Survey firms, foresters and mine operators map land that has no runway. They need a battery-electric VTOL fixed-wing hybrid drone: it rises and lands vertically in a clearing, and covers ground on its wing. One person brings it in an estate car and rigs it in the field.

The maker is a specialist who sells through dealers. Dealers exchange failed units with hand tools and never solder, and customers hang their own cameras under the belly. The maker's shop mills, turns, prints, forms sheet, cuts wood and metal, lays up composites and paints. Outside firms mould, cast, extrude, wind tube and build circuit boards.

| Need | Target or limit |
|---|---|
| Volume | 200 a year |
| Payload | 1.5 kg, up to 120 mm tall, under the belly |
| Payload's cable | 8-way M12, A-coded; 12 V, 2 A |
| Mass with battery, without payload | 12 kg at most |
| Vertical thrust | at least 1.5 times the loaded weight |
| Flight | 1 hour at 20 m/s, with 2 minutes of hover and 20% of the charge left |
| Span | 3 m at most |
| Largest packed piece | 1.7 x 1.0 x 0.65 m |
| Rigging | one person, no tools |
| Weather | 0 to 40 °C, full sun, light rain |
| Emergency stop | by hand, without software, at least 200 mm from any rotor's sweep |
| Repair | units exchanged with hand tools, no soldering |
| Factory cost | 6,000 US dollars at most; dealers sell at about 15,000 |

# The design

**What the flight asks for**

My weight estimate is 13.2 kg, over the limit, so I size for what it will weigh: 14.7 kg with payload, or 144 N. Hover takes 36 N from each of four rotors. I also take three times the weight in a landing or pull-up.

Two 6-cell, 22 Ah packs in series hold 44.4 x 22 = 977 Wh. Keeping 20% and spending 70 Wh on hover leaves 711 Wh. At 55% drive efficiency and 20 m/s, one hour allows 19.6 N of drag, a glide ratio of 7.4. I use 2.6 m of the 3 m span allowed: it gives 0.60 m² of wing, in two halves of 1.18 m that fit the car.

**Fixed lift rotors and a nose propeller**

Tilting the front rotors would save the nose motor. But the lift propellers, 483 across with 165 pitch, advance only 0.165 x 6100 / 60 = 16.8 m/s at full speed, so they can't pull at 20 m/s. A coarser pitch costs torque in hover, where little is spare. So four rotors stay fixed, and the nose has its own 254-pitch propeller.

The booms lie 520 out, which leaves at least 520 - 483 = 37 between the sweeps of nose and lift propellers. The rotors stand 445 ahead of and behind the centre; the rear discs clear the trailing edge by 48.

Carrying the tail on the booms would nearly double their 750 length and put tail wiring through field joints. A T-tail on the pod's own cone stays rigged in the car. Its fin reaches down as the third foot.

With the aircraft level on its feet, the nose disc comes within 4 mm of the ground, and at rest on the fin within 12. Rather than lengthen the legs, I fit a shaft encoder, and the controller parks the blades level for take-off and landing.

**Torque at each axis**

Over a 0.183 m² disc, 36 N needs 322 W ideally, or 448 W at 72% efficiency. At 4500 rpm that is 0.95 N m; the motor is rated at 1.0. That 5% rests on a guessed efficiency, so its heat in hover is to be measured. Full thrust of 65 N takes 1.70 N m at 6100 rpm, which is the motor's peak, for seconds only. Drive is direct. The shaft runs in two 6 x 15 x 5 ball bearings; one of them takes the 65 N axially, against a static rating of about 500.

At 65% propeller efficiency the nose motor needs 19.6 x 20 / 0.65 = 603 W. At 6000 rpm that is 0.96 N m, against 1.2 rated.

At 27 m/s, or 447 Pa, and a hinge coefficient of 0.3, an aileron's moment is roughly 447 x 0.574 x 0.05² x 0.3 = 0.2 N m, the elevator's 0.16 and the rudder's 0.07. One type of servo, through a 15 mm arm, gives 0.90, 0.60 and 0.75 N m. A fabric strip is both hinge and gap seal.

**Getting rotor thrust into the pod**

Each boom is 25 x 1.5 tube in 6061-T6. With 65 N at both ends, the moment at the front plug hole is 26 N m. The net section there has a modulus of about 360 mm³, so 72 MPa. The hole's edge raises this to an estimated 165 MPa, against a yield of 240. Fatigue from rotor vibration is still to be worked out.

I size for 25 N m of twist in the wing from unequal thrust, such as 60 N in front and 10 behind. The plastic skins alone, enclosing about 5000 mm² with 1 mm walls, would turn some 3.5° between boom and root. A braided carbon box, 50 x 20 x 1, turns under 1°. It runs from the root rib to a thick printed rib over the boom.

Two carbon joiners carry each wing. At three times the weight, 216 N of lift about 0.5 m out from the root puts some 110 N m on the main one, 19.9 outside and 17 bore, or 300 MPa. That suits a good carbon tube, but needs a load test. Plywood side plates pass the joiners' load to the pod's frames.

**Skins that 6,000 dollars can buy**

Carbon laminate would be lighter. There are 14 skins and covers; at an hour of lay-up each, that is 2,800 hours a year. I form them from ASA sheet in hollow tools instead. ASA stands sun and takes paint. I choose this for cost; the mass it adds worsens a miss that stays open with the buyer.

Forming asks for draft, so the pod has 3° and every body parts at its edges into open halves. Strips bonded inside the seams line the halves up. ASA also swells more than carbon when hot. Plywood webs therefore keep the flat panels of wing skin under 35 wide, to stay smooth 30 K above the bonding temperature.

**Small pieces without moulds**

At 200 aircraft a year, curved fittings are printed in PA12 powder, which needs no tool. Ribs, frames, webs and trays are laser-cut plywood, located by tabs and half laps. Phenolic laminate is routed for the firewall, root ribs, horns and payload plate. Control surfaces are bevelled cedar strip. Motor mounts are milled from 6061 and also cool their controllers. Tubes, motors, servos and avionics are bought.

The firewall is 5 thick, to keep the nose motor from whirling on its seat.

**Landing on one bow**

One strip of 7075-T6, 5 thick, forms both legs, bent to an inside radius of 30. At three times the weight each foot takes 182 N. At the bolts, 123 inboard of the foot, that is 22 N m on 35 of net width: 153 MPa, or about twice that at a hole's edge, against a yield near 480. Because the bow crosses the belly, its bolts don't carry this moment. Plain cut edges could cut a hand that lifts the aircraft, so the edges of both blades are bevelled by 1, and those of the bends above them are filed to match.

**Rigging, wiring and repair**

A wing slides onto its joiners until a sprung plate drops into a grooved pin. A blind-mate connector closes on the way. Each boom hangs on two thumb screws, and its two keyed plugs fit only its own wing.

The packs feed a distribution board through fuse, master switch and current sensor. In the pod every lead is plugged or screwed on, and each supply voltage has its own plug series, so a 12 V lead can't enter a servo socket. A failed lift drive is exchanged as a complete boom.

**Order of assembly**

The plywood chassis, with fuse, switch and controller hung below its tray, is bonded into the lower shell; then the upper shell closes the pod. Root fairings, legs and joiners follow. The boards go in through the rear hatch. Each wing is built up on its lower skin. Fin and tailplane are screwed on, then wings, packs, hatches and propellers are fitted.

**Check against the brief**

- Volume, 200 a year: the processes suit it; no piece of our own needs an injection mould.
- Payload, 1.5 kg: at three times the weight, 44 N in its middle bends the plate to 44 x 96 / 4 / (82 x 2² / 6) = 19 MPa, against about 100 for phenolic laminate, so it holds; the whole mount is to be tested. Height: met at rest. The plate stands about 140 above the ground, against 120, and about 130 with the legs flexed, which a drop test must confirm.
- Payload's cable: met for socket and voltage, not shown for 2 A. Its own 2 A fuse may blow at that current in the heat, and needs a higher rating that leads and contacts can bear.
- Mass: missed, at an estimated 13.2 kg against 12. Question for the buyer: does 13.2 kg serve, or should I work out what carbon skins would save and cost?
- Thrust: by calculation 4 x 65 / 144 = 1.8; about 1.7 with low packs. At 40 °C the air is 8% thinner, which leaves about 1.6 against 1.5: too close to call without a stand test.
- Flight: to be tested. The payload's 24 W lowers the allowed drag to 18.9 N, and the avionics lower it further; the actual drag must be worked out. The lift coefficient at 20 m/s is 144 / (245 x 0.60) = 0.98, so the margin over stall is thin. The autopilot starts the lift rotors before the wing stalls, at an airspeed to be found in flight tests; this costs charge.
- Span: met, 2.6 m of 3.
- Packing: met. The pod with tail and joiners is 1.50 x 0.90 x 0.56 m, within 1.7 x 1.0 x 0.65.
- Rigging: no step needs a tool while propellers and tail stay on; one-person handling is to be tested.
- Weather: to be tested. Hatches are sealed; the motors are open.
- Stop: met. A latching button on the tail, about 260 from the nearest sweep against 200 asked, works the master switch directly.
- Repair: missed for the stop's button and the cruise controller. The button's nut lies 1010 - 638 = 372 behind the rear hatch, out of a hand's reach, and the tail ring closes the way from behind. The nut must be bonded to its seat, as the aerials' nuts are, so that the button unscrews from outside once its lead is unplugged. The rest is to be tested. Glue would shut in the radio, the satellite and control receivers and the airspeed sensor, so they sit on removable tape. The radio, 40 x 65, leaves by the rear hatch, 135 long, once the autopilot is out; the sensor, 26 x 11 with its tape, leaves by the aileron servo's opening of 41 x 48. A pitot tube bonded inside the closed left wing couldn't be exchanged, so it plugs into an O-ring socket and draws out forwards, 5 thick through a hole of 5.5. Other units unscrew and unplug, with the boom as one exchange unit, but some lock nuts under the battery tray must be reached sideways through the payload's opening. The cruise controller's front screw lies under the glued battery pad, whose opening must reach 7 further back.
- Cost: not costed. Formed skins, cut plywood and stock tube serve it, but parts and labour must be priced before release.

Weak spots are the lower wing skins outboard of the booms, the heat of the 7.4 V converters and the locking of the lift motors' screws. Each needs a test before release. The last two can bring the aircraft down. The converters need cooling, to be worked out for stalled servos at 40 °C. The motors' screws are held by wedge-locking washers, 1.8 thick. Screws 8 long would leave only 8 - 2.5 - 1.8 = 3.7 in the motor's thread, so they are 10 long and leave 5.7.

**Hot converters and a near stall**

The model that follows has no cooling for the 7.4 V converters and no bonded nut for the stop's button yet, nor the changed payload fuse and battery pad. All hold up its release, as do the airspeed at which the lift rotors start and the buyer's answer on mass.

design.py (build123d, millimetres) builds the pieces and their assembly, and ends with product, the parts list, where each made piece names the folder of its shop programs. Its other words: bodies: what moves as one, the first standing still; joins: how the copies of a body hold; joints: a tree, each at 0 in the pose drawn; stops: copies that meet at the end of a range; loops: pins that close a linkage; springs: their two ends; cables: drawn only; order: each copy with the way it comes from, and how far; show: about six seconds of the product at work; carries: the load of its use; yearly: how many are made in a year; spec: the ratings, loads, sizes and flows of such a product; drives: what moves each axis; tools: tool points with their payload; balances: it walks, flies, swims or balances. Part 1 of 4:

FILE: design.py
"""VTOL fixed-wing hybrid drone: four lift rotors on two booms, a tractor propeller and a T-tail."""

import functools
import math
from bisect import bisect
from itertools import accumulate

from build123d import *


# The nose points to -y and the left wing to +x; the four rotors are centred on x = y = 0.
# It is drawn in its flying attitude. On the ground it sits back 2 degrees onto the fin's skid.
# The nose propeller's disc reaches almost to the ground, so it turns only in the air: for take-off and landing its controller holds the blades level, as drawn.
BOND, EDGE_BOND = 0.15, 0.1  # glue lines: face to face, and where a flat piece meets a curved skin
SKIN_BOND = 0.18  # glue line inside the skins of wing and tail, and between two formed halves
SEAM = 0.5  # gap round hatches and at the tail joint
PLY, THIN_PLY, PLATE, THIN_PLATE = 3, 2, 3, 2  # plywood and laminate
STRIP_WALL, LAP, NOSE_FILLET = 1, 10, 2  # joining strips inside the seams of formed halves, and room for glue ahead of one
SLOT_PLAY, LEAD_IN = 0.15, 0.5  # of a tab in its slot; chamfer of a socket or tube
PILOT, SMALL_CLEAR = 1.8, 2.4  # holes for 2.2 tapping screws
CLEAR = {3: 3.4, 4: 4.5, 5: 5.3, 10: 10.2, 12: 12.2, 16: 16.2}  # clearance holes by thread
INSERT_LENGTH = {3: 5, 4: 6, 5: 8}

# ---- Pod. Its frame lies on the seam: y is the station behind the nose, z the height over the seam.
NOSE_Y, NOSE_Z, SEAM_RISE = -402, 245, 2
POD = Pos(0, NOSE_Y, NOSE_Z) * Rot(SEAM_RISE, 0, 0)
POD_ROWS = [  # station, half width, height, depth, fullness above and below (2 is an ellipse)
    (0, 28, 28, 28, 2, 2),
    (20, 47, 43, 48, 2.1, 2.1),
    (55, 69, 59, 72, 2.3, 2.6),
    (105, 87, 72, 91, 2.6, 3.2),
    (185, 99, 82, 103, 3, 3.9),
    (305, 100, 83, 109, 3.4, 4.2),
    (505, 96, 72, 116, 3.4, 4.2),
    (675, 84, 60, 119, 3.2, 3.8),
    (755, 74, 54, 111, 3, 3.3),
    (855, 61, 46, 90, 2.7, 2.8),
    (965, 47, 37, 64, 2.4, 2.4),
    (1075, 35, 30, 44, 2.2, 2.2),
    (1150, 28, 25, 35, 2.1, 2.1),
    (1230, 19, 18, 25, 2, 2),
    (1310, 7, 8, 11, 2, 2),
]
POD_LENGTH, CONE_END = 1075, 1310
POD_WALL, POD_DRAFT = 1.2, 3
POD_STATIONS = [POD_LENGTH * (k / 40) ** 1.35 for k in range(41)]
LINING_STATIONS = POD_STATIONS[4:]
BATTERY_HATCH, AVIONICS_HATCH = (88, 306, 45), (503, 638, 52)  # first and last station, height of the sill
HATCH_SCREW_IN, HATCH_SCREW_HEAD = 9, (12, 2.5)  # from the hatch's edge; knurled, DIN 653
LEDGE, RIM_LAND, RIM_WALL, SILL_LEAN = 5, 10, 1.4, 0.8  # under the hatch, under the shell
SEAL, SEAL_GAP = 2, 1.4  # sponge rubber, free and squeezed
TONGUE_WIDTH, TONGUE_LAND, TONGUE_THICK = 90, 14, 2
AIR_INLETS, AIR_OUTLETS = [(-9, 39), (9, 39)], [(-16, 825), (0, 825), (16, 825)]
INLET_SIZE, OUTLET_SIZE = (10, 22), (8, 40)
HELIX_S, ROD_S, COMPASS_S = 429, 664, 943  # aerials on the back
AERIAL_THREAD, AERIAL_STUD = 10, 11  # M10 x 1
MAST_HEIGHT, MAST_D, MAST_FOOT_D, MAST_HEAD_D, MAST_BORE = 32, 11, 22, 24, 6
PUCK_D, PUCK_HEIGHT = 70, 14
BUTTON_S, BUTTON_SHARE, BUTTON_D, BUTTON_SEAT = 1010, 0.17, 12, (24, 4)  # low on the left of the tail, 260 clear of the nearest rotor

# ---- Inside the pod
FIREWALL_S, CRADLE_S, LEG_FRAME_S, FRONT_FRAME_S, REAR_FRAME_S, AFT_FRAME_S = 56, 112, 243, 310, 496, 790
FIREWALL_THICK = 5  # about as stiff as 3 of carbon plate, so that the nose propeller doesn't whirl
FLOOR_Z, BAY_HALF, TRAY_HALF, TRAY_NOSE_S = -52, 66, 65, 104  # top of the trays
DUCT_Z = -67  # cables under the trays
SIDE_PLATE_X, SIDE_PLATE_Z, SIDE_TABS_Z, TAB = 72, (-22, 54), (-8, 28), 16
PACK = (62, 195, 90)  # six cells, 22 Ah
PACK_S, PACK_X, PAD_THICK = 180, 32, 2
STRAP_S, STRAP_WIDTH, STRAP_THICK = (218, 290), 20, 1.2
PACK_STOP, STOP_WALL, STOP_PEGS, STOP_PEG_D, STOP_SCREW_Y = (68, 28, 24), 3, [(-22, -20), (22, -20)], 6, -14  # from the packs' end; the screws of fuse, switch and sensor lie beside it
PACK_PLUG_Z, PACK_PLUG, PACK_PLUG_LENGTH, PACK_PLUG_NOSE, PACK_POLES = 62, (27, 14), 20, (25, 12), 13  # QS8-S
LEAD_DROP_X, LEAD_DROP_S, LINK_DROP_S, PLUS_X = 74, 136, 126, PACK_X + PACK_POLES / 2  # the leads go down beside the packs' way in
HUNG = {  # under the tray, over the payload's opening: x, first station, size
    "Cruise controller": (0, 358, (36, 62, 20)),
    "Main fuse": (PLUS_X, 324, (24, 50, 20)),
    "Master switch": (PLUS_X, 394, (24, 46, 20)),
    "Current sensor": (-PLUS_X, 400, (24, 34, 20)),
}
LUG_OUT, LUG_THICK, COUNTERSINK = 5, 2, 6.8  # each has a lug at both ends, for an M3 screw sunk in the tray
RISER_S = 470  # where cables come up through the tray
STACK_S, STACK_HOLES = 566, (86, 100)  # distribution board with the autopilot over it
BOARD, BOARD_THICK, SPACER, STANDOFF, DAMPER = (96, 110), 1.6, 8, 35, 8
STANDOFF_FLATS, STANDOFF_THREAD = 5.5, 8
BOARD_Z = FLOOR_Z + SPACER
DECK_Z = BOARD_Z + BOARD_THICK + STANDOFF + DAMPER
TERMINAL = (8.5, -46)  # on the board: M5 terminals for the battery
LIFT_SOCKETS_X, LIFT_SOCKETS_Y, CRUISE_SOCKET_Y, XT60_POLES, XT60_HOLE = (22, 33.5), -45, -33, 7.2, 4.5
RAIL_SOCKETS_X, RAIL_SOCKETS_Y = (-33, -11, 11, 33), 48.5  # tail servos, wing servos, 12 V, 5 V
VH_POLES, XA_POLES, MICRO_FIT_POLES = 3.96, 2.5, 3  # JST VH for 7.4 V, JST XA for 12 V, Molex Micro-Fit for 5 V
AUTOPILOT, AUTOPILOT_HOLES = (45, 77, 22), (36, 60)
RADIO, RTK, RECEIVER = (40, 65, 16.5), (33, 56, 16.5), (14, 36, 9)
RADIO_X, RADIO_S, RECEIVER_X, RECEIVER_S = 28, 690, -44, 640
UNIT_TAPE = (10, 24, 1)  # removable foam tape under radio, receivers and airspeed sensor
BELLY_Z = 147
PAYLOAD_Y, PAYLOAD_PLATE, PAYLOAD_HOLES, PAYLOAD_SEAT_Z = -10, (82, 108), (70, 96), BELLY_Z + 2.5
OUTLET_Y, OUTLET_SEAT_Z, OUTLET_THREAD, OUTLET_FLANGE = 68, BELLY_Z + 4, 16, 20  # the payload's socket, M12 A-coded

LEG_Y, LEG_THICK, LEG_RADIUS, LEG_ANGLE = -182, 5, 30, 60
LEG_TOP_WIDTH, LEG_FOOT_WIDTH, LEG_BEVEL = 38, 18, 1
LEG_KNEE_X, LEG_SEAT_Z, LEG_END_Z = 65, BELLY_Z + 8.5, 5.5
LEG_MIDDLE, LEG_SHOULDER, LEG_HOLES = (78, 44), 6, (66, 24)  # it is wider where the bolts pass
LEG_PAD, LEG_NUT_Z = (18, 3), LEG_SEAT_Z + 13
FOOT_X, FOOT_GRIP, FOOT_WALL, FOOT_PAD = (-3, 14), 10, 1.6, 3  # the sole, from the blade's end
LEG_END_X = LEG_KNEE_X + (LEG_SEAT_Z - LEG_THICK / 2 - LEG_END_Z) / math.tan(math.radians(LEG_ANGLE))
LEG_WINDOW = (152, LEG_MIDDLE[1] + 4)  # in the belly

# ---- Wing. Its frame lies on the trailing edge, level with the flat underside.
SEMI_SPAN, ROOT_X, ROOT_GAP, TIP_CAP, TIP_PLAY = 1300, 116, 0.3, 3, 0.25
WING_TE_Y, WING_Z, INCIDENCE = 155, 280, 2
WING = Pos(0, WING_TE_Y, WING_Z)
ROOT_CHORD, TIP_CHORD, ROOT_THICK, TIP_THICK = 250, 210, 31, 24.5
WING_WEDGE, WING_FLAT, WING_EDGE = 13.5, 62, 2.4  # the straight rear of the section
UPPER_SKIN, LOWER_SKIN = 1.05, 0.95
SKIN_ROOT, SKIN_TIP = ROOT_X + ROOT_GAP, SEMI_SPAN - TIP_CAP
SKIN_ENDS = SKIN_ROOT, SKIN_TIP - EDGE_BOND
SKIN_FRAME = Pos(0, 0, LOWER_SKIN) * Rot(-INCIDENCE, 0, 0)  # the plane in which the skins part
FAIRING_ROWS = [(116, 1, 1), (108, 1.005, 1.02), (100, 1.025, 1.09), (90, 1.055, 1.2), (78, 1.09, 1.34)]  # x, growth in chord and thickness
RIB_X = (260, 455, 718, 900, 1100)
SPAR_Y, CAP_WIDTH, CAP_THICK, CAP_BACK, LAP_Z = -155, 10, 1.5, (29.6, 22.6), 12
MAIN_TUBE, REAR_TUBE = (-170.5, 14.5, 20, 450), (-79, 9.5, 10, 255)  # y, z, bore of the sleeve, reach of the joiner
TUBE_PLAY, SLEEVE_WALL = 0.1, 1
PACKER, PACKERS_X = (134, 13), (190, 385)
BOX, BOX_WALL, BOX_LENGTH, BOX_FLANGE, SPIGOT_WALL = (50, 20), 1, 389, (57, 2), 1.5  # torque tube from the root to the boom
CONNECTOR_Y, CONNECTOR_Z, CONNECTOR, CONNECTOR_EARS = -121, 11.5, (40, 11), 47
POWER_PINS_Y, CONNECTOR_BACKS, CONNECTOR_NOSE = (-15, -7, 7, 15), (92, 133), (36, 8)
PITOT_X, PITOT_D, PITOT_REACH, PITOT_Z = 850, 5, 45, 8.6  # in the left leading edge
AIRSPEED_X, AIRSPEED_Z, AIRSPEED = 994, 10.5, (12, 26, 10)  # its sensor, reached through the aileron servo's bay
LATCH_Y, LATCH_Z, LATCH_TRAVEL = -193, 15, 1.8
PIN_D, PIN_GROOVE_D, PIN_GROOVE, PIN_LENGTH, PIN_THREAD = 6, 3.6, (3.3, 5.3), 14, 4
SLIDER_X, SLIDER_HALF, SLIDER_Z = (-12, -3.5), 8, (-20, 6)  # about the pin, from the root face
CATCH_THICK, CATCH_WIDTH, CATCH_Z, CATCH_HOLE = 1.5, 12, (-7.6, 4.6), (6.8, 7.4)
SPRING_X, SPRING_D, SPRING_WIRE, SPRING_Z, SPRING_FITTED, SPRING_FREE = -8.6, 5, 0.5, 4.5, 8.5, 12.5
STOP_Z, STOP_D = -10.4, 2

# ---- Booms and rotors
BOOM_X, BOOM_Z, ROTOR_Y = 520, 264, 445
BOOM_D, BOOM_WALL = 25, 1.5
COLLAR_Y, COLLAR_D, COLLAR_LENGTH, COLLAR_FLAT = (-15, 105), 30, 26, 14
THUMB_D, THUMB_HEAD, THUMB_LENGTH, THUMB_THREAD, WAVE_WASHER = 10, 16, 39, 5, 0.5
BOOM_PORTS_Y, BOOM_PORT_D, PLUG_HOLE_D, BOOM_RIB = (23, 45), 14, 12, 18  # holes for the connectors in rib and boom
BOOM_PLUG_D, BOOM_PLUG_NOSE, BOOM_PLUG_END_Z, BOOM_KEY = 13.8, (9, 7), -9, 2
BOOM_SOCKET_Z, SOLDER_CUPS = (1, 10), (11, 4)
CROSS_SLEEVE_D, CROSS_SLEEVE_WALL, CROSS_SLEEVE_LENGTH = 7, 0.75, 24  # keeps the wires from a thumb screw
PYLON_WIDTH, PYLON_LENGTH, PYLON_DEPTH = 18, 166, 9
MOUNT_HALF, MOUNT_TOP, MOUNT_PLATE, MOUNT_RIM, MOUNT_WALL, MOUNT_FILLET = 17, 16.5, 2.5, 4, 2, 3  # heights over the boom's axis
SOCKET_Y, SOCKET_BOTTOM, SOCKET_ROUND, SOCKET_BORE = (-100, -70), -15.5, 12, 25.1  # from the motor's axis
MOUNT_SHOULDER, MOUNT_TIP = 12, 52
CROSS_BOLTS_Y, FAIRING_SCREWS = (-93, -77), [(-11.8, -66), (11.8, -66), (0, 36)]
BOOM_LENGTH = 2 * (ROTOR_Y + SOCKET_Y[1])
LIFT_MOTOR, LIFT_BOLT_CIRCLE, SHAFT_RELIEF, PHASE_Y = (58, 42), 25, 12, -13.5  # diameter, height to the propeller's seat
LIFT_ESC, LIFT_ESC_Y = (24, 37, 11), -62
LIFT_ESC_HOLES = [(0, -11), (0, 11)]  # from its middle; their screws' heads stand on the pod
PROP_RADIUS, LIFT_PITCH, CRUISE_PITCH = 241.5, 165, 254  # 19 x 6.5 and 19 x 10
BLADE_ROWS = [(9, 17), (22, 21), (40, 30), (65, 39), (95, 42), (130, 39), (165, 33), (200, 25), (226, 17), (PROP_RADIUS, 7)]  # radius, chord
LIFT_HUB, CRUISE_HUB, PROP_PILOT, PROP_SCREWS = (26, 8), (30, 12), 4, 12
WASHER_D, WASHER_THICK, WASHER_EDGE = 22, 2.5, 0.8
LOCK_WASHER = (7.6, 4.4, 1.8)  # wedge-locking pair under each lift motor screw: outside, bore, thickness
CRUISE_MOTOR, CRUISE_BOLT_CIRCLE, CRUISE_PHASE_Z = (50, 57.5), 30, -17
ENCODER_FLANGE, ENCODER_BOSS, MAGNET, SHAFT_END = 2, (16, 4), (6, 4), 0.5  # behind the firewall
SPINNER_D, SPINNER_LENGTH, BACKPLATE, CRUISE_STUD = 56, 35, 2.5, 27

# ---- Tail
TAIL_Z, TAIL_TE_Y, TAIL_ROOT_X, TAIL_TIP_X = 347, 1060, 26, 290
TAIL = Pos(0, TAIL_TE_Y, TAIL_Z)
TAIL_ROOT, TAIL_TIP = (192, 8.5), (135, 5.8)  # chord, half thickness
TAIL_WEDGE, TAIL_FLAT, TAIL_EDGE, TAIL_SKIN = 3.6, 60, 0.7, 0.7
TAIL_TIP_ROWS = [(0, 1), (10, 0.94), (20, 0.82), (29, 0.64), (35, 0.44), (38, 0.24)]  # beyond the skins: x, share of the section
TAIL_RIB_X, TAIL_SPAR_Y, TAIL_SPAR_D, SPIGOT = 155, -136, 8, 12
SADDLE_ROWS = [(-284, 3, 3, 3), (-272, 11, 6.5, 7), (-240, 19, 10, 10), (-195, 24, 11, 10.5), (-140, 25, 11.5, 10.5), (-85, 25, 11, 10), (-68, 20, 8, 7), (-55, 11, 3, 3)]  # y, half width, height, depth
SADDLE_SEAT = -9
TAIL_SCREWS_Y, TAIL_DOWEL_Y, TAIL_DOWEL_D, TAIL_LEAD_Y = (822, 880), 850, 4, 903
FIN_TE_Y, FIN_WEDGE, FIN_EDGE, FIN_WALL = 1000, 4.5, 1.4, LOWER_SKIN
FIN_ROWS = [(42, 874), (64, 843), (137, 796), (202, 764), (257, 744), (308, 750), (TAIL_Z + SADDLE_SEAT, 776)]  # height, leading edge
FIN_FOOT, FIN_TOP, FIN_HEEL = FIN_ROWS[0][0], FIN_ROWS[-1][0], (8, 12)  # its lower rear corner is cut off
FIN_STRIP_TOP, CONE_STRIP_S = 250, 1140  # where the joining strips end
FIN_SPAR_Y, FIN_CAP, FIN_RIB_END, FIN_LEAD_Z = 850, 10, -10, 281
CONE_SOCKET, CONE_SOCKET_WALL, CONE_SCREW_S, RING_LENGTH = 20, 2.6, 1086, 18
TAIL_CONNECTOR, TAIL_CONNECTOR_Z = (18, 8), -6
SKID_Y, SKID_WIDTH = (885, 945), 8

# ---- Control surfaces: span, chord, wedge angle, thickness of the edge
AILERON, ELEVATOR, RUDDER = (574, 50, WING_WEDGE, WING_EDGE), (2 * TAIL_TIP_X - 2, 45, 2 * TAIL_WEDGE, 2 * TAIL_EDGE), (220, 50, 2 * FIN_WEDGE, 2 * FIN_EDGE)
AILERON_X, RUDDER_Z = 1009, 192  # their middles
AILERON_HORN, ELEVATOR_HORN, RUDDER_HORN = 1, 17, 25  # face of the horn, from the middle
HINGE_GAP, BEVEL, TAPE_WIDTH, TAPE_THICK = 1, 30, 16, 0.3
LINK_LENGTH, LINK_Z, ARM, BALL_OUT, SOCKET_REACH, ROD_LENGTH = 45, -8, 15, 4.5, 14, 28
HORN_TANG, HORN_DEPTH = (9, 21), 3  # behind the hinge
SERVO_X, SERVO_Y, SERVO_THICK, SERVO_LUGS = (-38, -5), (-22, 8), 10, [(-21, -26.5), (-21, 12.5)]  # about its arm
SERVO_WINDOW, SERVO_FRAME = ((-39, 2), (-31, 17)), ((-47.5, 19), (-34, 20))
COVER_SCREWS, COVER_THICK = [(x, y) for x in (-43.3, 14.8) for y in (-27, 13)], 0.9

ON, UNDER = (Align.CENTER, Align.CENTER, Align.MIN), (Align.CENTER, Align.CENTER, Align.MAX)
CUT, KEEP = Mode.SUBTRACT, Mode.INTERSECT
X, Y, Z = Vector(1, 0, 0), Vector(0, 1, 0), Vector(0, 0, 1)
SIDES = (1, -1)  # left, right
FAR = 400


# ======================================================================== Features and curves
def tan(degrees):
    return math.tan(math.radians(degrees))


def about(middle, size):
    return middle - size / 2, middle + size / 2


def corners(width, length):
    return [(sx * width / 2, sy * length / 2) for sx in SIDES for sy in SIDES]


def bolt_circle(d):
    return corners(d / math.sqrt(2), d / math.sqrt(2))


def facing(at, along):
    return Plane(at, z_dir=along).location


def slab(x, y, z, mode=Mode.ADD, frame=Location()):
    """A block between two values on each axis."""
    with Locations(frame * Pos(sum(x) / 2, sum(y) / 2, sum(z) / 2)):
        Box(abs(x[1] - x[0]), abs(y[1] - y[0]), abs(z[1] - z[0]), mode=mode)


def peg(at, along, d, length, mode=Mode.ADD, frame=Location()):
    """A round boss or hole from a point along a direction."""
    with Locations(frame * facing(at, along)):
        Cylinder(d / 2, length, align=ON, mode=mode)


def window(x, y, radius=0, mode=CUT):
    """A rectangle of a sketch between two values on each axis."""
    with Locations((sum(x) / 2, sum(y) / 2)):
        size = abs(x[1] - x[0]), abs(y[1] - y[0])
        RectangleRounded(*size, radius, mode=mode) if radius else Rectangle(*size, mode=mode)


def pocket(x, y, radius, z, mode=CUT, frame=Location()):
    """A block with round upright corners."""
    with BuildSketch() as plan:
        window(x, y, radius, Mode.ADD)
    extrude(frame * Pos(0, 0, z[0]) * plan.sketch, amount=z[1] - z[0], mode=mode)


def trim_rim(bulge):
    """Leaves half the glue line at the plane z = 0, where two formed halves part."""
    slab((-4 * FAR, 4 * FAR), (-4 * FAR, 4 * FAR), (bulge * SKIN_BOND / 2, bulge * FAR), KEEP)


def holes(places, d):
    with Locations(*places):
        Circle(d / 2, mode=CUT)


def insert_hole(at, along, thread, frame=Location()):
    peg(at, along, thread + 1, INSERT_LENGTH[thread] + 1.5, CUT, frame)


def turned(*outline):
    """Revolves an outline of (radius, z) about z."""
    with BuildSketch(Plane.XZ) as profile:
        Polygon(*outline, align=None)
    revolve(profile.sketch, Axis.Z)


def flat(sketch, thickness):
    with BuildPart() as plate:
        extrude(sketch, amount=thickness, dir=Z)
    return plate.part


def blend(rows, x):
    """The row at x, on curves that pass through the given rows and never overshoot them."""
    rates = [[(v - u) / (b[0] - a[0]) for u, v in zip(a, b)] for a, b in zip(rows, rows[1:])]
    slopes = [rates[0], *([2 * p * q / (p + q) if p * q > 0 else 0 for p, q in zip(a, b)] for a, b in zip(rates, rates[1:])), rates[-1]]
    k = min(max(bisect([row[0] for row in rows], x) - 1, 0), len(rows) - 2)
    step = rows[k + 1][0] - rows[k][0]
    t = (x - rows[k][0]) / step
    return [(1 + 2 * t) * (1 - t) ** 2 * a + t * (1 - t) ** 2 * step * p + t * t * (3 - 2 * t) * b + t * t * (t - 1) * step * q
            for a, b, p, q in zip(rows[k], rows[k + 1], slopes[k], slopes[k + 1])][1:]


def steps(first, last, count):
    return [first + (last - first) * k / count for k in range(count + 1)]


def arch(half, high, fullness, draft=0):
    """Half a rounded section, from +x over the crown (or under the keel) to -x."""
    lean, turns = tan(draft) * abs(high), steps(0, math.pi, 400)
    rise = [0, *(math.sin(t) ** (2 / fullness) for t in turns[1:-1]), 0]
    fine = [Vector((half - lean * r) * math.copysign(abs(math.cos(t)) ** (2 / fullness), math.cos(t)), high * r) for t, r in zip(turns, rise)]
    run = [0, *accumulate((b - a).length for a, b in zip(fine, fine[1:]))]
    spots = [(bisect(run, s) - 1, s) for s in steps(0, run[-1], 12)[1:-1]]
    points = [fine[0], *(fine[i] + (fine[i + 1] - fine[i]) * ((s - run[i]) / (run[i + 1] - run[i])) for i, s in spots), fine[-1]]
    ends = [Vector(-lean, way * high).normalized() * (run[-1] / 12) for way in SIDES]
    return Edge.make_spline(points, ends, parameters=list(range(13)), scale=False)


def closed(*run):
    """A closed wire through curves and points, with straight lines between them."""
    edges, ends = [], [(v @ 0, v @ 1) if isinstance(v, Edge) else (Vector(v),) * 2 for v in run]
    for item, (_, end), (start, _) in zip(run, ends, ends[1:] + ends[:1]):
        edges += [item] * isinstance(item, Edge)
        if (start - end).length > 1e-4:
            edges.append(Edge.make_line(end, start))
    return Wire(edges)


def lofted(sections, ruled=False):
    return Solid.make_loft(list(sections), ruled)


def station(y):
    return Plane.XZ.offset(-y)


def nose_curve(spans, inset):
    """An aerofoil's curve through cubic Bezier spans from the leading edge aft, moved to its right by inset."""
    points, rates = [], []
    for k, span in enumerate(spans):
        a, b, c, d = map(Vector, span)
        for t in steps(0, 1, 8)[bool(k):]:
            rate = ((b - a) * (1 - t) ** 2 + (c - b) * 2 * t * (1 - t) + (d - c) * t * t) * (3 / 8)
            points.append(a * (1 - t) ** 3 + b * 3 * t * (1 - t) ** 2 + c * 3 * t * t * (1 - t) + d * t ** 3 + Vector(rate.Y, -rate.X).normalized() * inset)
            rates.append(rate)
    points[0] = Vector(spans[0][0]) + X * abs(inset)
    return Edge.make_spline(points, [rates[0], rates[-1]], parameters=list(range(len(points))), scale=False)


def foil_side(chord, nose, high, flat_length, wedge, edge, inset=0, crest_share=0.33):
    """The curved front of an aerofoil's upper side. The trailing edge is at x = 0; the last flat_length is a straight wedge."""
    crest, handle = -chord * (1 - crest_share), 0.23 * (chord - flat_length)
    ease, rise = 0.3 * (-flat_length - crest), high - nose
    front = [(-chord, nose), (-chord + 0.04 * rise, nose + rise / 2), (crest - handle, high), (crest, high)]
    rear = [(crest, high), (crest + handle, high), (-flat_length - ease, edge + (flat_length + ease) * tan(wedge)), (-flat_length, edge + flat_length * tan(wedge))]
    return nose_curve([front, rear], inset)


def on_wedge(y, wedge, edge, inset=0):
    return y, edge - y * tan(wedge) - inset / math.cos(math.radians(wedge))


def symmetric_foil(side, rear):
    return closed(side, rear, (rear[0], -rear[1]), side.mirror(Plane.XZ).reversed())


# ======================================================================== Pod
def pod_row(s, inset=0):
    row, ahead = blend(POD_ROWS, s), blend(POD_ROWS, s + 0.5)
    return [row[k] - inset * math.hypot(1, (ahead[k] - row[k]) / 0.5) for k in range(3)] + row[3:]


def pod_arch(row, side):
    half, height, depth, above, below = row
    return arch(half, height, above, POD_DRAFT) if side > 0 else arch(half, -depth, below, POD_DRAFT)


def pod_section(row):
    return closed(pod_arch(row, 1), pod_arch(row, -1).reversed())


def pod_body(first, last, inset):
    """The pod's shape between two stations, inset from its outside."""
    return lofted(station(s) * pod_section(pod_row(s, inset)) for s in steps(first, last, max(round((last - first) / 22), 3)))


@functools.cache
def pod_lining(inset):
    """The room in the whole pod behind its nose, for what is bonded along the shells."""
    return lofted(station(s) * pod_section(pod_row(s, inset)) for s in LINING_STATIONS)


@functools.cache
def half_shell(side):
    return lofted(station(s) * closed(pod_arch(pod_row(s), side), pod_arch(pod_row(s, POD_WALL), side).reversed()) for s in POD_STATIONS)


def flank(s, z, inset=0):
    """Half the pod's width at a height over the seam."""
    half, height, _, fullness, _ = pod_row(s, inset)
    return (half - z * tan(POD_DRAFT)) * (1 - (z / height) ** fullness) ** (1 / fullness)


def button_place():
    """On the lower shell's left side, with z outward."""
    here, behind = (station(s) * pod_arch(pod_row(s), -1) for s in (BUTTON_S, BUTTON_S + 1))
    point = here @ BUTTON_SHARE
    return facing(point, (here % BUTTON_SHARE).cross(behind @ BUTTON_SHARE - point))


def crown(s):
    """On the pod's back at a station, with z square to the skin."""
    height = pod_row(s)[1]
    return Pos(0, s, height) * Rot(math.degrees(math.atan(pod_row(s + 0.5)[1] - pod_row(s - 0.5)[1])), 0, 0)


def under_crown(s, width, length):
    """Where the flat face of a piece of that size lies when it is bonded under the pod's back."""
    half, height, _, fullness, _ = pod_row(s)
    across = height * (width / 2 / half) ** fullness / fullness
    along = height - (pod_row(s - length / 2)[1] + pod_row(s + length / 2)[1]) / 2
    return crown(s) * Pos(0, 0, -POD_WALL - EDGE_BOND - across - max(along, 0))


def wing_to_pod(y, z):
    point = (POD.inverse() * WING * Pos(0, y, z)).position
    return point.Y, point.Z


JOINER_HOLES = [(wing_to_pod(y, z), d) for y, z, d, _ in (MAIN_TUBE, REAR_TUBE)]
CONNECTOR_AT = wing_to_pod(CONNECTOR_Y, CONNECTOR_Z)
CONNECTOR_PORTS = [wing_to_pod(CONNECTOR_Y + y, CONNECTOR_Z) for y in (-14, 0, 14)]  # three drilled holes that run into each other
CONNECTOR_PORT_D, JOINER_CLEAR = 20, 0.5
HATCH_SCREWS_S = BATTERY_HATCH[0] + HATCH_SCREW_IN, AVIONICS_HATCH[1] - HATCH_SCREW_IN
BELLY = POD.inverse() * Pos(0, 0, BELLY_Z)  # the level belly, seen from the pod's frame


def belly_station(y):
    return (BELLY * Pos(0, y, 0)).position.Y


BELLY_WINDOWS = [  # across, along, corner radius
    (about(0, LEG_WINDOW[0]), about(belly_station(LEG_Y), LEG_WINDOW[1]), 4),
    (about(0, PAYLOAD_PLATE[0] + 2), about(belly_station(PAYLOAD_Y), PAYLOAD_PLATE[1] + 2), 7),
    (about(0, OUTLET_FLANGE + 2), about(belly_station(OUTLET_Y), OUTLET_FLANGE + 2), OUTLET_FLANGE / 2),
    *((about(x, INLET_SIZE[0]), about(s, INLET_SIZE[1]), 4) for x, s in AIR_INLETS),
    *((about(x, OUTLET_SIZE[0]), about(s, OUTLET_SIZE[1]), 3.5) for x, s in AIR_OUTLETS),
]


def make_upper_shell():
    with BuildPart() as shell:
        add(half_shell(1))
        trim_rim(1)
        for size in (BATTERY_HATCH, AVIONICS_HATCH):
            hatch_room(size, 0, CUT)
        for (s, z), d in JOINER_HOLES:
            peg((-FAR / 2, s, z), X, d + JOINER_CLEAR, FAR, CUT)
        for s, z in CONNECTOR_PORTS:
            peg((-FAR / 2, s, z), X, CONNECTOR_PORT_D, FAR, CUT)
        for s in (HELIX_S, ROD_S, COMPASS_S):
            peg((0, 0, 5), -Z, CLEAR[AERIAL_THREAD], 10, CUT, crown(s))
    return shell.part


def make_lower_shell():
    with BuildPart() as shell:
        add(half_shell(-1))
        trim_rim(-1)
        with BuildSketch() as openings:
            for x, s, radius in BELLY_WINDOWS:
                window(x, s, radius, Mode.ADD)
        extrude(Pos(0, 0, -20) * openings.sketch, amount=-FAR, mode=CUT)
        peg((0, 0, 2), -Z, CLEAR[BUTTON_D], 8, CUT, button_place())
    return shell.part


SEAM_STRIP_S, STRIP_INSET = (FIREWALL_S + FIREWALL_THICK + SEAM, POD_LENGTH - RING_LENGTH - SEAM), POD_WALL + BOND
FLANKS = [Rot(0, 90 * side, 0) for side in SIDES]  # z points out of the pod's side


def make_seam_strip():  # bonded inside both shells, it lines up their edges and carries the seam
    with BuildPart() as strip:
        add(FLANKS[0].inverse() * pod_lining(STRIP_INSET))
        slab((-LAP, 0), SEAM_STRIP_S, (0, FAR), KEEP)
        add(FLANKS[0].inverse() * pod_lining(STRIP_INSET + STRIP_WALL), mode=CUT)
        mirror(about=Plane.YZ)
    return strip.part


def make_button_seat():  # gives the button's nut a flat face
    with BuildPart() as seat:
        peg((0, 0, 0), -Z, *BUTTON_SEAT, frame=button_place())
        add(pod_body(BUTTON_S - 30, BUTTON_S + 30, POD_WALL + BOND), mode=KEEP)
        peg((0, 0, 0), -Z, CLEAR[BUTTON_D], 8, CUT, button_place())
    return seat.part


# ---- Hatches. Each lies on a seal in a rebate, hooks under it at one end and is drawn down by a knurled screw at the other.
LEDGE_TOP, LEDGE_UNDER = POD_WALL + SEAL_GAP, POD_WALL + SEAL_GAP + RIM_WALL  # depths under the skin's outside
HATCH_INSERT_DEPTH = LEDGE_TOP + 0.1


def hatch_room(size, inset, mode):
    """All that lies over a hatch's opening, that far inside its edges; the skin leans at the sills."""
    first, last, sill = size
    slab((-FAR, FAR), (first + inset, last - inset), (sill + SILL_LEAN * inset, FAR), mode)


def hatch(size, screw_s):
    with BuildPart() as cover:
        add(half_shell(1))
        hatch_room(size, SEAM, KEEP)
        peg((0, 0, 5), -Z, CLEAR[3], 10, CUT, crown(screw_s))
    return cover.part


def make_battery_hatch():
    return hatch(BATTERY_HATCH, HATCH_SCREWS_S[0])


def make_avionics_hatch():
    return hatch(AVIONICS_HATCH, HATCH_SCREWS_S[1])


def hatch_rim(size, first, last, screw_s):
    """Bonded under the shell round an opening. Water in the seam runs down its rebate, outside the seal, and out over the sills."""
    toward_edge = math.copysign(HATCH_SCREW_IN, screw_s - (first + last) / 2)
    blunt = [(flank(s, size[2] + SILL_LEAN * LEDGE, LEDGE_UNDER - RIM_WALL / 2), s) for s in steps(size[0] + LEDGE, size[1] - LEDGE, 8)]  # takes the feather edge off the ledge
    with BuildPart() as rim:
        add(pod_lining(POD_WALL + SKIN_BOND))
        slab((-FAR, FAR), (first - 2, last + 2), (-FAR, FAR), KEEP)
        hatch_room(size, 0, CUT)
        add(pod_body(first - 4, last + 4, LEDGE_TOP))
        with BuildPart(mode=Mode.PRIVATE) as room:
            add(pod_body(first - 6, last + 6, LEDGE_UNDER))
            hatch_room(size, LEDGE, Mode.ADD)
            with BuildSketch():
                with BuildLine():
                    Spline(*blunt)
                    Polyline(blunt[-1], (0, blunt[-1][1]), (0, blunt[0][1]), blunt[0])
                make_face()
                mirror(about=Plane.YZ)
            extrude(amount=FAR, dir=Z)
            pocket(about(0, 9), about(toward_edge / 2, HATCH_SCREW_IN + 9), 4.4, (-LEDGE_TOP - 6.5, 5), frame=crown(screw_s))
        add(room.part, mode=CUT)
        slab((-FAR, FAR), (first, last), (size[2] - RIM_LAND, FAR), KEEP)
        peg((0, 0, 0), -Z, 4, 12, CUT, crown(screw_s))
    return rim.part


def make_battery_hatch_rim():
    return hatch_rim(BATTERY_HATCH, BATTERY_HATCH[0] - RIM_LAND, FRONT_FRAME_S - BOND, HATCH_SCREWS_S[0])


def make_avionics_hatch_rim():
    return hatch_rim(AVIONICS_HATCH, REAR_FRAME_S + PLY + BOND, AVIONICS_HATCH[1] + RIM_LAND, HATCH_SCREWS_S[1])


def hatch_seal(size):  # stuck to the ledge, and drawn at its free height
    with BuildPart() as seal:
        add(pod_body(size[0] - 2, size[1] + 2, LEDGE_TOP - SEAL))
        add(pod_body(size[0] - 4, size[1] + 4, LEDGE_TOP), mode=CUT)
        hatch_room(size, SEAM + 0.3, KEEP)
        hatch_room(size, LEDGE - 0.2, CUT)
    return seal.part


def hatch_tongue(edge, toward):
    """Bonded under a hatch, it steps down and hooks under the ledge."""
    step = edge - toward * (LEDGE + 1)
    with BuildPart() as tongue:
        add(pod_body(edge - 26, edge + 26, POD_WALL + BOND))
        slab((-FAR, FAR), (step, edge + toward * FAR), (-FAR, FAR), CUT)
        add(pod_body(edge - 28, edge + 28, LEDGE_UNDER + EDGE_BOND))
        add(pod_body(edge - 30, edge + 30, LEDGE_UNDER + EDGE_BOND + TONGUE_THICK), mode=CUT)
        pocket(about(0, TONGUE_WIDTH), (step - toward * TONGUE_LAND, edge + toward), 4, (0, FAR), KEEP)
    return tongue.part


def make_battery_hatch_tongue():
    return hatch_tongue(BATTERY_HATCH[1], 1)


def make_avionics_hatch_tongue():
    return hatch_tongue(AVIONICS_HATCH[0], -1)


DOUBLER = (17, 24)


def make_aerial_doubler():
    with BuildSketch() as outline:
        RectangleRounded(*DOUBLER, 5)
        holes([(0, 0)], CLEAR[AERIAL_THREAD])
    return flat(outline.sketch, PLY)


MAST_OUTLINE = [(AERIAL_THREAD / 2 - 0.7, -AERIAL_STUD), (AERIAL_THREAD / 2, 0.7 - AERIAL_STUD), (AERIAL_THREAD / 2, 0), (MAST_FOOT_D / 2, 0), (MAST_FOOT_D / 2, 2),
                (MAST_D / 2, 10), (MAST_D / 2, MAST_HEIGHT - 10), (MAST_HEAD_D / 2, MAST_HEIGHT - 2), (MAST_HEAD_D / 2, MAST_HEIGHT)]


def make_compass_mast():
    with BuildPart() as mast:
        turned((MAST_BORE / 2, -AERIAL_STUD), *MAST_OUTLINE, (MAST_BORE / 2, MAST_HEIGHT))
    return mast.part


# ---- Frames and trays
def frame_outline(s, thickness):
    front, rear = (pod_row(at, POD_WALL + EDGE_BOND) for at in (s, s + thickness))
    return Face(pod_section([min(a, b) for a, b in zip(front, rear)]))


def cable_ducts():
    for x in ((-50, -22), (-15, 15), (22, 50)):
        window(x, (DUCT_Z - 9, DUCT_Z + 6), 5)


def make_firewall():
    with BuildSketch() as outline:
        add(frame_outline(FIREWALL_S, FIREWALL_THICK))
        holes(bolt_circle(CRUISE_BOLT_CIRCLE), CLEAR[4])
        holes([(0, 0)], 14)
        window(about(0, 13), about(CRUISE_PHASE_Z, 6), 2.5)
        with PolarLocations(40, 6):
            Circle(10, mode=CUT)  # cooling air
    return flat(outline.sketch, FIREWALL_THICK)


def cradle(s):
    """A frame that ends under the battery tray, with a tab into it."""
    with BuildSketch() as outline:
        add(frame_outline(s, PLY))
        window((-FAR, FAR), (FLOOR_Z - PLY, FAR))
        window(about(0, TAB), (FLOOR_Z - PLY, FLOOR_Z), mode=Mode.ADD)
        cable_ducts()
    return flat(outline.sketch, PLY)


def make_nose_cradle():
    return cradle(CRADLE_S)


def make_leg_frame():
    return cradle(LEG_FRAME_S)


def ring_frame(s, bay_half, bay_top, carries_wing):
    depth, notch = pod_row(s)[2], min(flank(at, LAP, STRIP_INSET + STRIP_WALL + EDGE_BOND) for at in (s, s + PLY))
    with BuildSketch() as outline:
        add(frame_outline(s, PLY))
        window(about(0, 2 * bay_half), (FLOOR_Z - PLY, bay_top))
        fillet([v for v in outline.vertices() if abs(v.Y - bay_top) < 0.01], 20)
        window(about(0, 70), (12 - depth, DUCT_Z - 15), 4)
        for side in SIDES:
            window((side * notch, side * FAR), about(0, 2 * (LAP + BOND)))
        if carries_wing:
            cable_ducts()
            for side in SIDES:
                for z in SIDE_TABS_Z:
                    window(about(side * (SIDE_PLATE_X + PLY / 2), PLY + SLOT_PLAY), about(z, TAB + SLOT_PLAY))
    return flat(outline.sketch, PLY)


def make_front_wing_frame():
    return ring_frame(FRONT_FRAME_S, BAY_HALF, 60, True)


def make_rear_wing_frame():
    return ring_frame(REAR_FRAME_S, BAY_HALF, 52, True)


def make_aft_frame():
    return ring_frame(AFT_FRAME_S, 46, 30, False)


def make_side_plate():  # takes the joiners' load into the frames
    first, last = FRONT_FRAME_S + PLY, REAR_FRAME_S
    with BuildSketch() as outline:
        window((first, last), SIDE_PLATE_Z, mode=Mode.ADD)
        for z in SIDE_TABS_Z:
            window((first - PLY, last + PLY), about(z, TAB), mode=Mode.ADD)
        for at, d in JOINER_HOLES:
            holes([at], d + 0.1)
        window(about(CONNECTOR_AT[0], 46), about(CONNECTOR_AT[1] - 2, 20), 8)
        window((first + 12, first + 56), (6, 42), 8)
        for k in range(3):
            window(about(first + 36 + 56 * k, 46), (-14, -2), 5)
    return flat(outline.sketch, PLY)


LUG_PLACES = [(x, at) for x, s, size in HUNG.values() for at in (s - LUG_OUT, s + size[1] + LUG_OUT)]


def make_battery_tray():
    with BuildPart() as tray:
        with BuildSketch():
            window(about(0, 2 * TRAY_HALF), (TRAY_NOSE_S, REAR_FRAME_S), 0, Mode.ADD)
            fillet(vertices().group_by(Axis.Y)[0], 12)
            window(about(0, 40), (REAR_FRAME_S, REAR_FRAME_S + PLY), mode=Mode.ADD)
            for s in (CRADLE_S, LEG_FRAME_S):
                window(about(0, TAB + SLOT_PLAY), about(s + PLY / 2, PLY + SLOT_PLAY))
            for side in SIDES:
                for s in STRAP_S:
                    window((side * (PACK_X + PACK[0] / 2), side * FAR), about(s, STRAP_WIDTH + 2))
                for s in (222, 278):
                    window((side * 10, side * 48), about(s, 30), 8)
            window(about(0, 110), about(RISER_S, 30), 6)
            holes([(x, s) for x, y in STOP_PEGS for s in (PACK_S + y, PACK_S + PACK[1] - y)], STOP_PEG_D)
            holes([(0, PACK_S + STOP_SCREW_Y)], CLEAR[4])
        extrude(amount=PLY)
        with Locations(*((x, s, PLY) for x, s in LUG_PLACES)):
            CounterSinkHole(CLEAR[3] / 2, COUNTERSINK / 2, counter_sink_angle=90)
    return tray.part


def make_pack_stop():  # pegged into the tray at each end of the packs: the rear one is bonded, the front one comes off with a thumb screw
    width, length, height = PACK_STOP
    with BuildPart() as stop:
        slab(about(0, width), (-length, 0), (0, STOP_WALL))
        slab(about(0, width), (-STOP_WALL, 0), (0, height))
        for x in (-width / 2, -15, 15 - STOP_WALL, width / 2 - STOP_WALL):
            with BuildSketch(span(x)):
                Polygon((-length, STOP_WALL), (-STOP_WALL, STOP_WALL), (-STOP_WALL, height), align=None)
            extrude(amount=STOP_WALL)
        for x, y in STOP_PEGS:
            peg((x, y, 0), -Z, STOP_PEG_D - 0.3, PLY)
        chamfer(stop.edges().group_by(Axis.Z)[0], LEAD_IN)
        peg((0, STOP_SCREW_Y, 0), Z, CLEAR[4], STOP_WALL, CUT)
    return stop.part


def make_stop_anchor():  # under the tray, which its insert bears on
    with BuildPart() as anchor:
        pocket(about(0, 30), about(0, 18), 4, (-2, 0), Mode.ADD)
        peg((0, 0, 0), -Z, 11, INSERT_LENGTH[4] + 1.5)
        insert_hole((0, 0, 0), -Z, 4)
    return anchor.part


def make_avionics_tray():
    with BuildSketch() as outline:
        window(about(0, 112), (REAR_FRAME_S, AFT_FRAME_S), 0, Mode.ADD)
        window(about(0, 90), (AFT_FRAME_S, AFT_FRAME_S + PLY), mode=Mode.ADD)
        window(about(0, 40 + SLOT_PLAY), (REAR_FRAME_S, REAR_FRAME_S + PLY))
        window(about(0, 52), (REAR_FRAME_S + 9, STACK_S - 14), 8)
        window(about(0, 56), (STACK_S - 4, STACK_S + 104), 10)
        holes([(x, STACK_S + y) for x, y in corners(*STACK_HOLES)], CLEAR[3])
    return flat(outline.sketch, PLY)


def make_battery_pad():
    with BuildSketch() as outline:
        RectangleRounded(2 * PACK_X + PACK[0] - 4, PACK[1] - 4, 8)
        RectangleRounded(96, PACK[1] - 50, 8, mode=CUT)
    return flat(outline.sketch, PAD_THICK)


def make_pack_divider():  # stuck to one pack's side
    with BuildSketch() as outline:
        RectangleRounded(PACK[1] - 4, PACK[2] - 10, 8)
    return flat(outline.sketch, PAD_THICK)


def make_distribution_board():
    with BuildSketch() as outline:
        RectangleRounded(*BOARD, 4)
        holes(corners(*STACK_HOLES), 3.2)
        holes([(side * x, y) for side in SIDES for x in LIFT_SOCKETS_X for y in about(LIFT_SOCKETS_Y, XT60_POLES)], XT60_HOLE)
        holes([(x, CRUISE_SOCKET_Y) for x in about(0, XT60_POLES)], XT60_HOLE)
    return flat(outline.sketch, BOARD_THICK)


def make_autopilot_deck():
    with BuildSketch() as outline:
        RectangleRounded(*BOARD, 5)
        holes(corners(*STACK_HOLES) + corners(*AUTOPILOT_HOLES), CLEAR[3])
        RectangleRounded(24, 66, 6, mode=CUT)
    return flat(outline.sketch, THIN_PLATE)


def make_leg_saddle():  # bonded into the belly ahead of the leg frame; the legs' bolts go through it into captive nuts
    first, seat, nut = LEG_FRAME_S - 58, LEG_SEAT_Z + LEG_PAD[1] - BELLY_Z, LEG_NUT_Z - BELLY_Z
    bolts = [(x, LEG_Y + y) for x, y in corners(*LEG_HOLES)]
    with BuildPart() as saddle:
        add(pod_body(first, LEG_FRAME_S, POD_WALL + BOND))
        slab((-FAR, FAR), (0, FAR), (-86, FAR), CUT)
        pocket(about(0, LEG_WINDOW[0]), about(LEG_Y, LEG_WINDOW[1]), 4, (-20, seat), frame=BELLY)
        for y in (LEG_Y - 13, LEG_Y + 13):
            pocket(about(0, 54), about(y, 20), 3, (seat + 2.5, FAR), frame=BELLY)
        for x, y in bolts:
            peg((x, y, seat + 2), Z, 14, nut + 1 - seat, frame=BELLY)
            peg((x, y, seat), Z, CLEAR[4], 20, CUT, BELLY)
        with BuildSketch(BELLY * Pos(0, 0, nut)):
            with Locations(*bolts):
                RegularPolygon(3.5 + BOND, 6, major_radius=False)
        extrude(amount=5, mode=CUT)
    return saddle.part


def make_payload_frame():  # takes the payload's plate and socket
    width, length = PAYLOAD_PLATE
    seat, outlet_seat = PAYLOAD_SEAT_Z - BELLY_Z, OUTLET_SEAT_Z - BELLY_Z
    with BuildPart() as frame:
        add(pod_body(FRONT_FRAME_S + PLY, REAR_FRAME_S, POD_WALL + BOND))
        pocket(about(0, width + 20), (PAYLOAD_Y - length / 2 - 10, OUTLET_Y + 16), 12, (-5, outlet_seat + 2), KEEP, BELLY)
        for x, y in corners(*PAYLOAD_HOLES):
            peg((x, PAYLOAD_Y + y, seat), Z, 9, 7.5, frame=BELLY)
            insert_hole((x, PAYLOAD_Y + y, seat), Z, 3, BELLY)
        pocket(about(0, width + 2), about(PAYLOAD_Y, length + 2), 7, (-5, seat), frame=BELLY)
        pocket(about(0, width - 16), about(PAYLOAD_Y, length - 20), 12, (-5, 20), frame=BELLY)
        peg((0, OUTLET_Y, outlet_seat), -Z, OUTLET_FLANGE + 2, 10, CUT, BELLY)
        peg((0, OUTLET_Y, 0), Z, CLEAR[OUTLET_THREAD], 20, CUT, BELLY)
        for side in SIDES:
            pocket((side * 18, side * 46), about(OUTLET_Y - 1, 20), 5, (-5, 20), frame=BELLY)
    return frame.part


def make_payload_plate():  # a blank, drilled to suit the camera or gimbal that hangs under it
    with BuildSketch() as outline:
        RectangleRounded(*PAYLOAD_PLATE, 6)
        holes(corners(*PAYLOAD_HOLES), CLEAR[3])
    return flat(outline.sketch, THIN_PLATE)


def cone_screws(depth):
    """The four screws of the tail joint, that far under the skin, with z outward."""
    row, places = pod_row(CONE_SCREW_S), []
    for half in SIDES:
        for share in (0.15, 0.85):
            curve = pod_arch(row, half)
            point, along = curve @ share, curve % share
            out = Vector(along.Y * half, 0.09, -along.X * half).normalized()
            places.append(facing(Vector(point.X, CONE_SCREW_S, point.Y) - out * depth, out))
    return places


CONE_INSERT_DEPTH = 3.1

def make_tail_ring():  # ends the pod and carries the spigot for the tail cone
    first, last = POD_LENGTH - RING_LENGTH, POD_LENGTH + CONE_SOCKET
    with BuildPart() as ring:
        add(pod_body(first, POD_LENGTH, POD_WALL + BOND))
        add(pod_body(POD_LENGTH - 4, last, CONE_SOCKET_WALL + BOND))
        add(pod_body(first + 2, last + 1, CONE_SOCKET_WALL + 2.2), mode=CUT)
        for place in cone_screws(CONE_INSERT_DEPTH + 0.7):
            peg((0, 0, 0), -Z, 9, 6.5, frame=place)
        for place in cone_screws(CONE_INSERT_DEPTH):
            peg((0, 0, 2), -Z, 4, 12, CUT, place)
        slab(about(0, TAIL_CONNECTOR[0] + 0.2), (first - 1, first + 3), about(TAIL_CONNECTOR_Z, TAIL_CONNECTOR[1] + 0.2), CUT)
        for z in (13, -26):
            peg((0, first - 1, z), Y, 18, 4, CUT)
    return ring.part


# ---- Legs
LEG_BEND_REACH = (LEG_RADIUS + LEG_THICK / 2) * tan(LEG_ANGLE / 2)  # from a corner of the middle line to where its bend ends
LEG_BLADE = (LEG_END_X - LEG_KNEE_X) / math.cos(math.radians(LEG_ANGLE)) - LEG_BEND_REACH
LEG_END = Pos(LEG_END_X, 0, LEG_END_Z) * Rot(0, LEG_ANGLE, 0)  # x runs down the blade


LEG_TAPER_X = LEG_MIDDLE[0] / 2 + LEG_SHOULDER


def make_leg():  # the bow carries the landing's moment across the belly, so that its bolts carry none
    middle, (half, wide), narrow = LEG_SEAT_Z - LEG_THICK / 2, (size / 2 for size in LEG_MIDDLE), LEG_TOP_WIDTH / 2
    with BuildPart() as leg:
        with BuildSketch(Plane.XZ):
            with BuildLine():
                FilletPolyline((0, middle), (LEG_KNEE_X, middle), (LEG_END_X, LEG_END_Z), radius=LEG_RADIUS + LEG_THICK / 2)
            trace(line_width=LEG_THICK)
        extrude(amount=narrow, both=True)
        with BuildSketch(LEG_END):
            Polygon((-LEG_BLADE, narrow), (-FOOT_GRIP, LEG_FOOT_WIDTH / 2), (1, LEG_FOOT_WIDTH / 2), (1, narrow), align=None)
            mirror(about=Plane.XZ)
        extrude(amount=LEG_THICK, both=True, mode=CUT)
        run = LEG_BLADE - FOOT_GRIP
        taper = math.degrees(math.atan((narrow - LEG_FOOT_WIDTH / 2) / run))
        for side in SIDES:  # bevels the blade's cut edges, which hands touch; the bend's are filed to match, which is not drawn
            for face in SIDES:
                edge = LEG_END * Pos(-FOOT_GRIP, side * LEG_FOOT_WIDTH / 2, face * LEG_THICK / 2) * Rot(0, 0, -side * taper) * Rot(-side * (90 - 45 * face), 0, 0)
                slab((1 - run, -1), (-3, 3), (-LEG_BEVEL / math.sqrt(2), 3), CUT, edge)
        with BuildSketch(Plane.XY.offset(LEG_SEAT_Z)):
            Polygon((0, -wide), (half, -wide), (LEG_TAPER_X, -narrow), (LEG_TAPER_X, narrow), (half, wide), (0, wide), align=None)
        extrude(amount=-LEG_THICK)
        mirror(about=Plane.YZ)
        for x, y in corners(*LEG_HOLES):
            peg((x, y, LEG_SEAT_Z), -Z, CLEAR[4], LEG_THICK, CUT)
    return leg.part


def make_leg_pad():  # lets the bow flex on its saddle
    with BuildSketch() as outline:
        RectangleRounded(LEG_PAD[0], LEG_MIDDLE[1], 3)
        holes([(0, y) for y in about(0, LEG_HOLES[1])], CLEAR[4])
    return flat(outline.sketch, LEG_PAD[1])


def make_foot():  # a shoe, since the spring temper takes no tight bend for a toe
    outside = about(0, LEG_FOOT_WIDTH + 2 * FOOT_WALL)
    with BuildPart() as foot:
        slab((-FOOT_GRIP, FOOT_GRIP), outside, about(0, LEG_THICK + 2 * FOOT_WALL), frame=LEG_END)
        pocket([LEG_END_X + x for x in FOOT_X], outside, 2, (FOOT_PAD, FOOT_PAD + LEG_THICK), Mode.ADD)
        slab((0, FAR), (-FAR, FAR), (-FAR, FOOT_PAD), CUT)
        slab((-2 * FOOT_GRIP, 0), about(0, LEG_FOOT_WIDTH + 2 * BOND), about(0, LEG_THICK + 2 * BOND), CUT, LEG_END)
    return foot.part


def make_foot_pad():
    with BuildSketch() as outline:
        window(FOOT_X, about(0, LEG_FOOT_WIDTH + 2 * FOOT_WALL), 2, Mode.ADD)
    return flat(outline.sketch, FOOT_PAD)


# ======================================================================== Wing
def wing_size(x):
    """Chord, height of the leading edge and thickness."""
    share = (x - ROOT_X) / (SEMI_SPAN - ROOT_X)
    chord = ROOT_CHORD + (TIP_CHORD - ROOT_CHORD) * share
    return chord, LOWER_SKIN + chord * tan(INCIDENCE), ROOT_THICK + (TIP_THICK - ROOT_THICK) * share


def wing_upper(x, inset=0):
    return foil_side(*wing_size(x), WING_FLAT, WING_WEDGE, WING_EDGE, inset)


def wing_lower(x, inset=0):
    chord, nose, _ = wing_size(x)
    return nose_curve([[(-chord, nose), (-chord + 0.2, 0.3 * nose), (-0.9 * chord, 0), (-0.74 * chord, 0)]], -inset)


def wing_section(x, inside=None, rear=0):
    """The wing's outline, or with inside the room that is left that far inside the skins."""
    above, below = (0, 0) if inside is None else (UPPER_SKIN + inside, LOWER_SKIN + inside)
    return closed(wing_upper(x, above), on_wedge(rear, WING_WEDGE, WING_EDGE, above), (rear, below), wing_lower(x, below).reversed())


def span(x):
    return Plane.YZ.offset(x)


def skin_section(x, upper):
    if upper:
        ends = [on_wedge(0, WING_WEDGE, WING_EDGE, inset) for inset in (0, UPPER_SKIN)]
        return closed(wing_upper(x), *ends, wing_upper(x, UPPER_SKIN).reversed())
    return closed(wing_lower(x), wing_lower(x, LOWER_SKIN).reversed())


def cap_top(x):
    """Height of the upper spar cap's back."""
    return CAP_BACK[0] - SKIN_BOND + (CAP_BACK[1] - CAP_BACK[0]) * (x - ROOT_X) / (SEMI_SPAN - ROOT_X)


def on_skin(y, z):
    """A place of the wing's section, measured along the plane in which the skins part."""
    return (SKIN_FRAME.inverse() * Pos(0, y, z)).position.Y


CAP_FOOT = LOWER_SKIN + SKIN_BOND
AILERON_INNER = AILERON_X - AILERON[0] / 2 - 1
AILERON_EDGE = -AILERON[1] - HINGE_GAP / 2  # of the wing, ahead of the aileron
REAR_WEB_Y = AILERON_EDGE - 5 - THIN_PLY


def skin_cuts(side, upper):
    """What is routed out of a skin: across, along, corner radius."""
    edge = on_skin(*on_wedge(AILERON_EDGE, WING_WEDGE, WING_EDGE)) if upper else on_skin(AILERON_EDGE, 0)
    cuts = [((side * AILERON_INNER, side * (SEMI_SPAN + 10)), (edge, 10), 3)]
    if side > 0:
        nose = on_skin(-wing_size(PITOT_X)[0], PITOT_Z)
        cuts.append((about(PITOT_X, 7), (nose - 10, nose + 5), 3))
    if not upper:
        arm_x, arm_y = side * AILERON_X + AILERON_HORN, on_skin(-AILERON[1] - LINK_LENGTH, 0)
        cuts.append(([arm_x + x for x in SERVO_WINDOW[0]], [arm_y + y for y in SERVO_WINDOW[1]], 3))
        cuts.append((about(side * BOOM_X, BOOM_PORT_D + 1), about(on_skin(sum(BOOM_PORTS_Y) / 2 - WING_TE_Y, 0), 37), 7))
    return cuts


def skin_holes(side):
    """Screw holes of a lower skin: x, y, diameter."""
    covers = [(side * AILERON_X + AILERON_HORN + x, on_skin(y - AILERON[1] - LINK_LENGTH, 0), 3) for x, y in COVER_SCREWS]
    return covers + [(side * BOOM_X, on_skin(y - WING_TE_Y, 0), 6) for y in COLLAR_Y]


def wing_skin(side, upper):
    with BuildPart() as skin:
        add(lofted((SKIN_FRAME.inverse() * (span(x) * skin_section(x, upper)) for x in SKIN_ENDS), ruled=True))
        if not upper:
            with BuildSketch(SKIN_FRAME.inverse()):  # its flat rear
                Polygon(*((x, (wing_lower(x) @ 1).X) for x in SKIN_ENDS), *((x, 0) for x in SKIN_ENDS[::-1]), align=None)
            extrude(amount=LOWER_SKIN)
        trim_rim(1 if upper else -1)
        if side < 0:
            mirror(about=Plane.YZ, mode=Mode.REPLACE)
        with BuildSketch() as openings:
            for x, y, radius in skin_cuts(side, upper):
                window(x, y, radius, Mode.ADD)
        extrude(Pos(0, 0, -20) * openings.sketch, amount=60, mode=CUT)
        for x, y, d in [] if upper else skin_holes(side):
            peg((x, y, -20), Z, d, 30, CUT)
    return skin.part


def make_left_upper_skin():
    return wing_skin(1, True)


def make_right_upper_skin():
    return wing_skin(-1, True)


def make_left_lower_skin():
    return wing_skin(1, False)


def make_right_lower_skin():
    return wing_skin(-1, False)


NOSE_SWEEP = math.degrees(math.atan((ROOT_CHORD - TIP_CHORD) / (SEMI_SPAN - ROOT_X)))
NOSE_FRAMES = [Pos(side * ROOT_X, LAP - ROOT_CHORD, 0) * Rot(0, 0, side * NOSE_SWEEP) * Rot(90, 0, 0) for side in SIDES]  # on the nose strip's rim, with z forward
NOSE_STRIP_X, NOSE_STRIP_WALL, PITOT_HOLE_D = (4.5, 1168), 0.8, 5.5  # along that frame
NOSE_SETBACK = 0.2  # the glue line is widest at the very front, where the formed skins are thickest
PITOT_HOLE = NOSE_FRAMES[0].inverse() * facing((PITOT_X, -wing_size(PITOT_X)[0], PITOT_Z), -Y)


def wing_nose(inside, run_out):
    """The wing's front, that far inside its skins, in the left nose strip's frame."""
    ends = ROOT_X - run_out, SEMI_SPAN + run_out
    return NOSE_FRAMES[0].inverse() * Pos(0, NOSE_SETBACK, 0) * lofted((span(x) * closed(wing_upper(x, UPPER_SKIN + inside), wing_lower(x, LOWER_SKIN + inside).reversed()) for x in ends), ruled=True)


def nose_strip(side):  # bonded inside both skins, it lines them up and closes the leading edge
    with BuildPart() as strip:
        add(wing_nose(EDGE_BOND, 0))
        add(wing_nose(EDGE_BOND + NOSE_STRIP_WALL, 2), mode=CUT)
        slab(NOSE_STRIP_X, (-FAR, FAR), (0, FAR), KEEP)
        if side > 0:
            peg((0, 0, 0), -Z, PITOT_HOLE_D, LAP, CUT, PITOT_HOLE)
        else:
            mirror(about=Plane.YZ, mode=Mode.REPLACE)
    return strip.part


def make_left_nose_strip():
    return nose_strip(1)


def make_right_nose_strip():
    return nose_strip(-1)


# ---- Ribs, spars and webs
# The carbon box takes the boom's torque to the root rib and the joiners: 25 N m twist it by less than a degree.
# The webs keep each flat panel of skin under 35 wide, so that it stays smooth 30 K above the heat at which it was bonded to the carbon.
SPAR_ROOT, SPAR_TIP, BOOM_RIB_X = SKIN_ROOT + PLATE, SKIN_TIP - SPIGOT, about(BOOM_X, BOOM_RIB)
